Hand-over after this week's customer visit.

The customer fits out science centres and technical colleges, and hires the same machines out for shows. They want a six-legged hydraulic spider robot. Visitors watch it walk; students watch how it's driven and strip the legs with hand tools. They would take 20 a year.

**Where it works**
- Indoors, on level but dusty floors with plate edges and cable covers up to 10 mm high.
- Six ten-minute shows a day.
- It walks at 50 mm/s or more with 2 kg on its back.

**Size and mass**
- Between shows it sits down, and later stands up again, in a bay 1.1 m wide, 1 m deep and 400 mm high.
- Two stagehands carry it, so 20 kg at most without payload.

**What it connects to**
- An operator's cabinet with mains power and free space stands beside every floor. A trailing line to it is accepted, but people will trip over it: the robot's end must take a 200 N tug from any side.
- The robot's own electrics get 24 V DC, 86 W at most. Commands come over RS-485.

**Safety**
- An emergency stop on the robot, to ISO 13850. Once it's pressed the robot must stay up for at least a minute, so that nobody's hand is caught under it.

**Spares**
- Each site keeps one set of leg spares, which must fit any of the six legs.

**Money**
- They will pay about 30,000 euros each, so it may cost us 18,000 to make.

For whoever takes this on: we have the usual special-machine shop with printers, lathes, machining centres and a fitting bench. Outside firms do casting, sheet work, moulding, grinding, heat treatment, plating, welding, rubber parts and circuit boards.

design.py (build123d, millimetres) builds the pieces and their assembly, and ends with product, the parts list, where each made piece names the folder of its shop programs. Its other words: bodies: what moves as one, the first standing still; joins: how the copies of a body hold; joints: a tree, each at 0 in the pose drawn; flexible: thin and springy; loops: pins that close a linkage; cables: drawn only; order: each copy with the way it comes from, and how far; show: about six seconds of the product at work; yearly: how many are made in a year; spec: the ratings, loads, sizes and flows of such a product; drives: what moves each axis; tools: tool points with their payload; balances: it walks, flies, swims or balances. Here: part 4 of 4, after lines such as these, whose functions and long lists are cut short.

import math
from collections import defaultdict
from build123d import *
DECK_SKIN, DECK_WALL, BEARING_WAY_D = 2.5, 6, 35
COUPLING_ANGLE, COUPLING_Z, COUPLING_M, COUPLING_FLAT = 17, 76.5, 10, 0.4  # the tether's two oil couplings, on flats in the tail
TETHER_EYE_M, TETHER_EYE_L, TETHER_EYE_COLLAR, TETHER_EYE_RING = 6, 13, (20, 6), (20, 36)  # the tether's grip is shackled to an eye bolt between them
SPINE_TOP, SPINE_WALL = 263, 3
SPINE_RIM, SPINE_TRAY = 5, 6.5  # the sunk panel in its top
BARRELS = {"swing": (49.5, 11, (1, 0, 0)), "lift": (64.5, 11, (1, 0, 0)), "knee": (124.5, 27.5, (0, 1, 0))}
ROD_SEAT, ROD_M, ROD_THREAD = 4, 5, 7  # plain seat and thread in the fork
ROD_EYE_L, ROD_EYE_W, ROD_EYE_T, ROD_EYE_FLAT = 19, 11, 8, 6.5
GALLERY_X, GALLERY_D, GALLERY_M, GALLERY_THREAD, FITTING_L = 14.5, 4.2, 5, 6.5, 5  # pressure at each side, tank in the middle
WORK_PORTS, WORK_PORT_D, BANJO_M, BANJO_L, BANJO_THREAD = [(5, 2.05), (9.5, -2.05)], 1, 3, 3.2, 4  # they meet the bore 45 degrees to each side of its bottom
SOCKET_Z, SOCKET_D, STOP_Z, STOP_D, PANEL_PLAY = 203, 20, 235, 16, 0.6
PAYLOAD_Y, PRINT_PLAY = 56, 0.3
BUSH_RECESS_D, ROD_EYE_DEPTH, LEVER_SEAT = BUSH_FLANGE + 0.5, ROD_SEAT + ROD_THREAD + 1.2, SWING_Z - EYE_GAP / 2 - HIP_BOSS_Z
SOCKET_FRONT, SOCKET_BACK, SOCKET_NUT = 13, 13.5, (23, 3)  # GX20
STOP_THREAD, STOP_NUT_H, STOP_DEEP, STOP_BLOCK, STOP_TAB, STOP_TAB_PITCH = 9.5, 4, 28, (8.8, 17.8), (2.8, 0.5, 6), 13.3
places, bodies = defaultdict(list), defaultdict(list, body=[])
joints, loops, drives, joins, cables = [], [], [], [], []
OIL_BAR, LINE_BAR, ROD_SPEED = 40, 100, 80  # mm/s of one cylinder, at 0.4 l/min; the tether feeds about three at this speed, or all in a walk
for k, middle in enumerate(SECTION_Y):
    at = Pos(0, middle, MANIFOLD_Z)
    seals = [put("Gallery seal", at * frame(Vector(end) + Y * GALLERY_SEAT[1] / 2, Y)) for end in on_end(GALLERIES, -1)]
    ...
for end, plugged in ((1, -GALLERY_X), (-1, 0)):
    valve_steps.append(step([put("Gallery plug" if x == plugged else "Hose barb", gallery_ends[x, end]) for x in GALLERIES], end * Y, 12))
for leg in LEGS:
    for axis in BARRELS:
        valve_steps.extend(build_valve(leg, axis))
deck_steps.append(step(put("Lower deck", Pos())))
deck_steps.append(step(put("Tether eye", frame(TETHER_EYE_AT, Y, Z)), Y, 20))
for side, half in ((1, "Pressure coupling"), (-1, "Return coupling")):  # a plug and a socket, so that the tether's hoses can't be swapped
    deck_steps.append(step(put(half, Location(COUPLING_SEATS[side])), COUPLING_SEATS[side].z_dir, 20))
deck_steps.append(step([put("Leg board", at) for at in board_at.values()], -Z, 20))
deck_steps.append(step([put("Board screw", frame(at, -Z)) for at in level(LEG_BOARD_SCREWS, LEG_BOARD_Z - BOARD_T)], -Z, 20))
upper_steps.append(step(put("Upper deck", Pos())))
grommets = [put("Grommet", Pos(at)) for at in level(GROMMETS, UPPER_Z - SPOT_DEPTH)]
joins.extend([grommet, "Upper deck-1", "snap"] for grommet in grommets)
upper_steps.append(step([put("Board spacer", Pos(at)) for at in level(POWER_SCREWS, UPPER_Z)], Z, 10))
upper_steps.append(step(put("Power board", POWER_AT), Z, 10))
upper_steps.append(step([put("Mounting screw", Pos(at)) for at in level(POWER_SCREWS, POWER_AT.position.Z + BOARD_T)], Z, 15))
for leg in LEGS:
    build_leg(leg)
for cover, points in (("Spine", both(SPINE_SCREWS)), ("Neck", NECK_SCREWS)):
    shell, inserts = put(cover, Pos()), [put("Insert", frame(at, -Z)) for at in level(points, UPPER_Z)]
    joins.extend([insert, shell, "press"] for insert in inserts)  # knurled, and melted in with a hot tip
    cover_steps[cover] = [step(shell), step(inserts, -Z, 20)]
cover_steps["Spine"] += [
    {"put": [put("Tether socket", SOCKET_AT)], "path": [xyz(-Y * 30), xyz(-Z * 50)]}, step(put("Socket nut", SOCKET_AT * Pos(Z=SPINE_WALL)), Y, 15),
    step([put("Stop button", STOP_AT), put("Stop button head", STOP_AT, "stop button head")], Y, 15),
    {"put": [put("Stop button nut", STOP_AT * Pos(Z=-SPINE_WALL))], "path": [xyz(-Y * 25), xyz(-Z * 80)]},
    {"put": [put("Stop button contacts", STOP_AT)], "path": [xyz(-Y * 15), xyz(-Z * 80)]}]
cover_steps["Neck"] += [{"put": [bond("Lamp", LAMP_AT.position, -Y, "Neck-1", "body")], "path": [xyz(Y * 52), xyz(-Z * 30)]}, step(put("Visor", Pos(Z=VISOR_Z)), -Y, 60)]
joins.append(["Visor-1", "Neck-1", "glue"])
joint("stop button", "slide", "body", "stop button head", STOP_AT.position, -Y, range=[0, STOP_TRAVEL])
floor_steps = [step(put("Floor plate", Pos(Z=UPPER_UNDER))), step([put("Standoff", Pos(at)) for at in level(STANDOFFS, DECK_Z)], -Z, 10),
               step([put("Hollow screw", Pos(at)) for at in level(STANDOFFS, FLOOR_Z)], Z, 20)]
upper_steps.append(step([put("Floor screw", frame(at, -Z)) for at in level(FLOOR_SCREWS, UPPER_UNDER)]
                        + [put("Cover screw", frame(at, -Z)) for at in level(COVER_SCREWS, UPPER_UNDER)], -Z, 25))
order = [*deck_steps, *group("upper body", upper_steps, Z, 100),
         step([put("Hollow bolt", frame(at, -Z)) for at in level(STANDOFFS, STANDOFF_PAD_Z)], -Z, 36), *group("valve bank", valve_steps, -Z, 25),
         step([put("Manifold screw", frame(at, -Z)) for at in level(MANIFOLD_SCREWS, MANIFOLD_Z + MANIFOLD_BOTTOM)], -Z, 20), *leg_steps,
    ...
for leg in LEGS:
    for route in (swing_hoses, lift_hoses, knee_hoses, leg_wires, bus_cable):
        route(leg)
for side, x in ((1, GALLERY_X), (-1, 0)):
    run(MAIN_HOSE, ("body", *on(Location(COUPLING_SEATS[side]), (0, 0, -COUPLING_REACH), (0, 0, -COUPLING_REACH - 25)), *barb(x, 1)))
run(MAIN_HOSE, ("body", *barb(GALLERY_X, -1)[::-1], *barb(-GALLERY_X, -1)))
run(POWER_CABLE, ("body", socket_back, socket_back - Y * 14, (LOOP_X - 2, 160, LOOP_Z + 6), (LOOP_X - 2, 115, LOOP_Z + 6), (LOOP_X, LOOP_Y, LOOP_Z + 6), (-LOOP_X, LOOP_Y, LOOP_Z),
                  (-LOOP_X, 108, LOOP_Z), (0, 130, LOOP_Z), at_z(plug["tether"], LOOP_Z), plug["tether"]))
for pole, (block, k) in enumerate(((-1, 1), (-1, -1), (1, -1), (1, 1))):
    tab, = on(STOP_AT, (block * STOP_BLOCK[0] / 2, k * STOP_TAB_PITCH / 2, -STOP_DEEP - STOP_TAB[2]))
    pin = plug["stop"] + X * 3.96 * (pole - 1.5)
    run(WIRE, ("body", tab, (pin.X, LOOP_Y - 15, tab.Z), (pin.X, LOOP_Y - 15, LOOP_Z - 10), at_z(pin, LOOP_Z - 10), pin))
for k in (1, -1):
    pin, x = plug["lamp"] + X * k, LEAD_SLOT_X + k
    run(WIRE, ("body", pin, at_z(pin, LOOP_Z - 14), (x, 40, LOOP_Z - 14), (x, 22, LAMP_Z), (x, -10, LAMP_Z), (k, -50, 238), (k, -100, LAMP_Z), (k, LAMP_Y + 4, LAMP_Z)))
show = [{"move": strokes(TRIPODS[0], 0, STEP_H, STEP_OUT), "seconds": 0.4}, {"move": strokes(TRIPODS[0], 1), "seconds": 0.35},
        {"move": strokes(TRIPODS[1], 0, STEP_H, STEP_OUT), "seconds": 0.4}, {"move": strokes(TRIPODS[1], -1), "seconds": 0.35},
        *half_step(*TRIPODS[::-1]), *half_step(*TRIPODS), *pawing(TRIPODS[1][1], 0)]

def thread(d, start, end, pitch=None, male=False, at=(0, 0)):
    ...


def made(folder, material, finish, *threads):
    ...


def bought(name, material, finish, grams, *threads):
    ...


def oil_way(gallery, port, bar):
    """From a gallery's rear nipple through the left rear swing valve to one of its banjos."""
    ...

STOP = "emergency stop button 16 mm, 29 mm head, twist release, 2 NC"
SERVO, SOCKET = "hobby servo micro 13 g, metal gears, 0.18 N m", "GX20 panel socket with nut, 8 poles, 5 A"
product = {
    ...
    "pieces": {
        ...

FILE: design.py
        "Rod eye": made("rod_eye", "aluminium 6061-T6", "aluminium", thread(ROD_M, ROD_SEAT - ROD_EYE_L, ROD_EYE_DEPTH - ROD_EYE_L)),
        "Manifold": made("manifold", "aluminium 6061-T6", "aluminium"),
        "Spool": made("spool", "alloy steel 42CrMo4", "steel"),
        "Leg board": made("leg_board", "FR4", "green plastic"),
        "Power board": made("power_board", "FR4", "green plastic"),
        "Bearing outer ring": {"bought": "BEARING 6804"},
        "Bearing inner ring": {"bought": "BEARING 6804"},
        "Hinge bush": bought("flanged plain bush 10 x 12 x 7, flange 18, plastic", "filled pa6 with solid lubricant", "dark grey plastic", 0.56),
        "Link bush": bought("flanged composite bush 6 x 8 x 4, flange 12", "mild steel strip with sintered bronze and PTFE lining", "tin-plated steel", 1.13),
        "Fork bush": bought("plain bush 6 x 8 x 10, plastic", "filled pa6 with solid lubricant", "dark grey plastic", 0.32),
        "Eye bush": bought("plain bush 5 x 7 x 5, plastic", "filled pa6 with solid lubricant", "dark grey plastic", 0.14),
        "Snap ring": bought("flat wire snap ring SB 32 for a bore of 32, 1 thick", "spring steel", "blackened spring steel", 1.6),
        "Circlip": bought("shaft circlip DIN 471 20 x 1.2, groove 19 x 1.3", "spring steel", "blackened spring steel", 1.3),
        "Piston seal": {"bought": "ORING 7x1.5", "material": "rubber NBR"},
        "Gland seal": {"bought": "ORING 8x1", "material": "rubber NBR"},
        "Rod seal": {"bought": "ORING 6x1.5", "material": "rubber NBR"},
        "Wiper": bought("snap-in rod wiper 6 x 9 x 1.6, polyurethane", "polyurethane rubber", "black rubber", 0.08),
        "Spool seal": {"bought": "ORING 4x1", "material": "rubber NBR"},
        "Gallery seal": {"bought": "ORING 6x1", "material": "rubber NBR"},
        "Elbow": bought("solder-in elbow hose nipple, spigot 3, hose 3 mm, with screw-on sleeve, 100 bar", "brass", "nickel", 1.2),
        "Banjo": bought("banjo hose nipple M3, hose 3 mm, with hollow screw, seals and screw-on sleeve, 100 bar", "brass", "brass", 1.4, thread(BANJO_M, 0, -BANJO_L, male=True)),
        "Hose barb": bought("hose nipple M5, hose 4 mm, with screw-on sleeve, 100 bar", "brass", "brass", 3.9, thread(GALLERY_M, 0, -FITTING_L, male=True)),
        "Pressure coupling": bought("self-sealing miniature quick coupling, plug, wall thread M10x1, hose 4 mm, 100 bar", "brass", "nickel", 15, thread(COUPLING_M, 0, -DECK_WALL, 1, True)),
        "Return coupling": bought("straight-through miniature quick coupling without shut-off, socket, wall thread M10x1, hose 4 mm, 100 bar", "brass", "nickel", 24,
                                  thread(COUPLING_M, 0, -DECK_WALL, 1, True)),
        "Grommet": bought("push-in rubber grommet for a 12 mm hole, bore 8, 2 mm panel", "rubber NBR", "black rubber", 0.8),
        "Gallery plug": bought("hexagon screw plug M5, brass", "brass", "brass", 2.6, thread(GALLERY_M, 0, -FITTING_L, male=True)),
        "Servo": bought(SERVO, "pa6, glass-filled", "black plastic", 12.7),
        "Servo output": bought(SERVO, "brass", "brass", 0.69),
        "Angle probe": bought("linear Hall sensor, axial, 85 mT, potted probe 5 x 5 with flange 7, 5 V, analogue, with lead and plug", "PBT", "black plastic", 0.6),
        "Magnet": {"bought": "MAGNET 6x10"},
        "Long magnet": {"bought": "MAGNET 6x20"},
        "Cable tie": {**bought("cable tie 2.5 x 100, nylon, 80 N", "pa66", "natural white nylon", 0.2), "flexible": True},
        "Rubber foot": bought("rubber foot 15 x 8, screw hole M3, 5 kg", "rubber", "black rubber", 1.6),
        "Tether eye": bought("eye bolt M6, 75 kg, steel C15E, zinc-plated", "forged steel C15E", "zinc steel", 45, thread(TETHER_EYE_M, -TETHER_EYE_L, 0, male=True)),
        "Lamp": {"bought": "LED 5", "finish": "red plastic"},
        "Tether socket": bought(SOCKET, "zinc alloy, nickel plated", "nickel", 19.3, thread(SOCKET_D, 0, SOCKET_FRONT, 1, True)),
        "Socket nut": bought(SOCKET, "brass, nickel plated", "nickel", 2.4, thread(SOCKET_D, 0, SOCKET_NUT[1], 1)),
        "Stop button": bought(STOP, "pa6", "black plastic", 5, thread(STOP_D, -STOP_THREAD, -0.5, 1, True)),
        "Stop button head": bought(STOP, "pa6", "red plastic", 6),
        "Stop button nut": bought(STOP, "pa6", "grey plastic", 1.5, thread(STOP_D, -STOP_NUT_H, 0, 1)),
        "Stop button contacts": bought(STOP, "pa6", "grey plastic", 5),
        "Board spacer": bought("round spacer 3.2 x 6 x 4, plain bore", "aluminium", "aluminium", 0.2),
        "E-clip": {"bought": "DIN6799 4"},
        "Lever dowel": {"bought": "ISO2338 3x10"},
        "Clevis dowel": {"bought": "ISO2338 3x10"},
        "Link dowel": {"bought": "ISO2338 3x24"},
        "Insert": {"bought": "INSERT M3x6"},
        "Lever screw": {"bought": "ISO7380 M3x8"},
        "Post screw": {"bought": "ISO10642 M3x10"},
        "Floor screw": {"bought": "ISO10642 M3x8"},
        "Cover screw": {"bought": "ISO10642 M3x20"},
        "Servo screw": {"bought": "ISO4762 M2x6"},
        "Section screw": {"bought": "ISO7380 M3x10"},
        "Manifold screw": {"bought": "ISO7380 M3x16"},
        "Foot screw": {"bought": "ISO4762 M3x16"},
        "Mounting screw": {"bought": "ISO4762 M3x10"},
        "Board screw": {"bought": "ISO7380 M2.5x5"},
        "Belly screw": {"bought": "ISO7380 M3x8"},
    },
    "bodies": dict(bodies),
    "joins": joins,
    "joints": joints,
    "loops": loops,
    "drives": drives,
    # The tether comes from the operator's cabinet, which is left out. It holds the gait computer, a 24 V, 7 A supply, start and stop buttons
    #   of its own, a safety relay, and the oil pack: pump (4 MPa, 1.1 l/min), relief valve, normally open dump valve, filter, 3 l tank and cooler.
    #   The robot is filled and bled from there. The tether's grip hangs on the eye in the tail; cable and hoses run on from it in slack bows.
    # Supply: 24 V, 1.2 A in a walk and 3.5 A with all servos stalled, through the tether socket to the power board (J1) and its 4 A fuse.
    #   The eight poles are VIN, GND, RS-485 A and B, START, SENSE and the two of the stop loop.
    # Stop button (four wires to J3). One NC contact lies in the stop loop: the safety relay drops the pump's contactor and the dump valve, so the
    #   oil loses its pressure, as it does when the tether is unplugged. The other carries RUN and the coil of relay K1. Without RUN the leg boards
    #   centre their spools, in 0.1 s; 0.4 s later K1 cuts the drive rail, which the safety relay reads on SENSE before it can be reset.
    #   Releasing the stop restarts nothing. START alone pulls K1 in with the pump still off, so that a leg can be let go through its spools.
    # Drive rail: 24 V behind K1, for the lamp, 10 mA (J4), and six leg boards, set to 0.58 A each at most (blue cables, J5 to J10), each through a
    #   resettable fuse. Each leg board: a 5 V, 3 A converter for the three servos (J2 to J4, 0.8 A each at stall, with their pulses), and for
    #   controller, bus driver and the three Hall probes (J5 to J7, to analogue inputs), 35 mA.
    # Stop, lamp, bus, servos and probes each have a plug that fits no other kind's socket.
    # The probes are stock Hall chips, potted to order
    # Oil: pressure coupling, both pressure galleries, 18 spools, two hoses to each cylinder, tank gallery, return coupling. The return has no shut-off
    "cables": cables,
    "order": order,
    "balances": True,
    "tools": [{"on": "Spine-1", "at": [0, PAYLOAD_Y, SPINE_TOP - SPINE_TRAY], "payload_kg": 2}],  # the tray on its back
    "show": show,
    "spec": {"grams": 15000,  # an estimate
             "volts": 24, "watts": 86,
             "loads": [*({"in": f"{size.title()} barrel-1", "bar": LINE_BAR} for size in BARRELS), {"in": "Manifold-1", "bar": LINE_BAR},
                       {"on": "Tether eye-1", "newtons": 200, "way": [0.5, 0.87, 0]}],  # twice what the legs pull
             "flows": [oil_way(GALLERY_X, 0, OIL_BAR), oil_way(0, 1, 2)]},
}
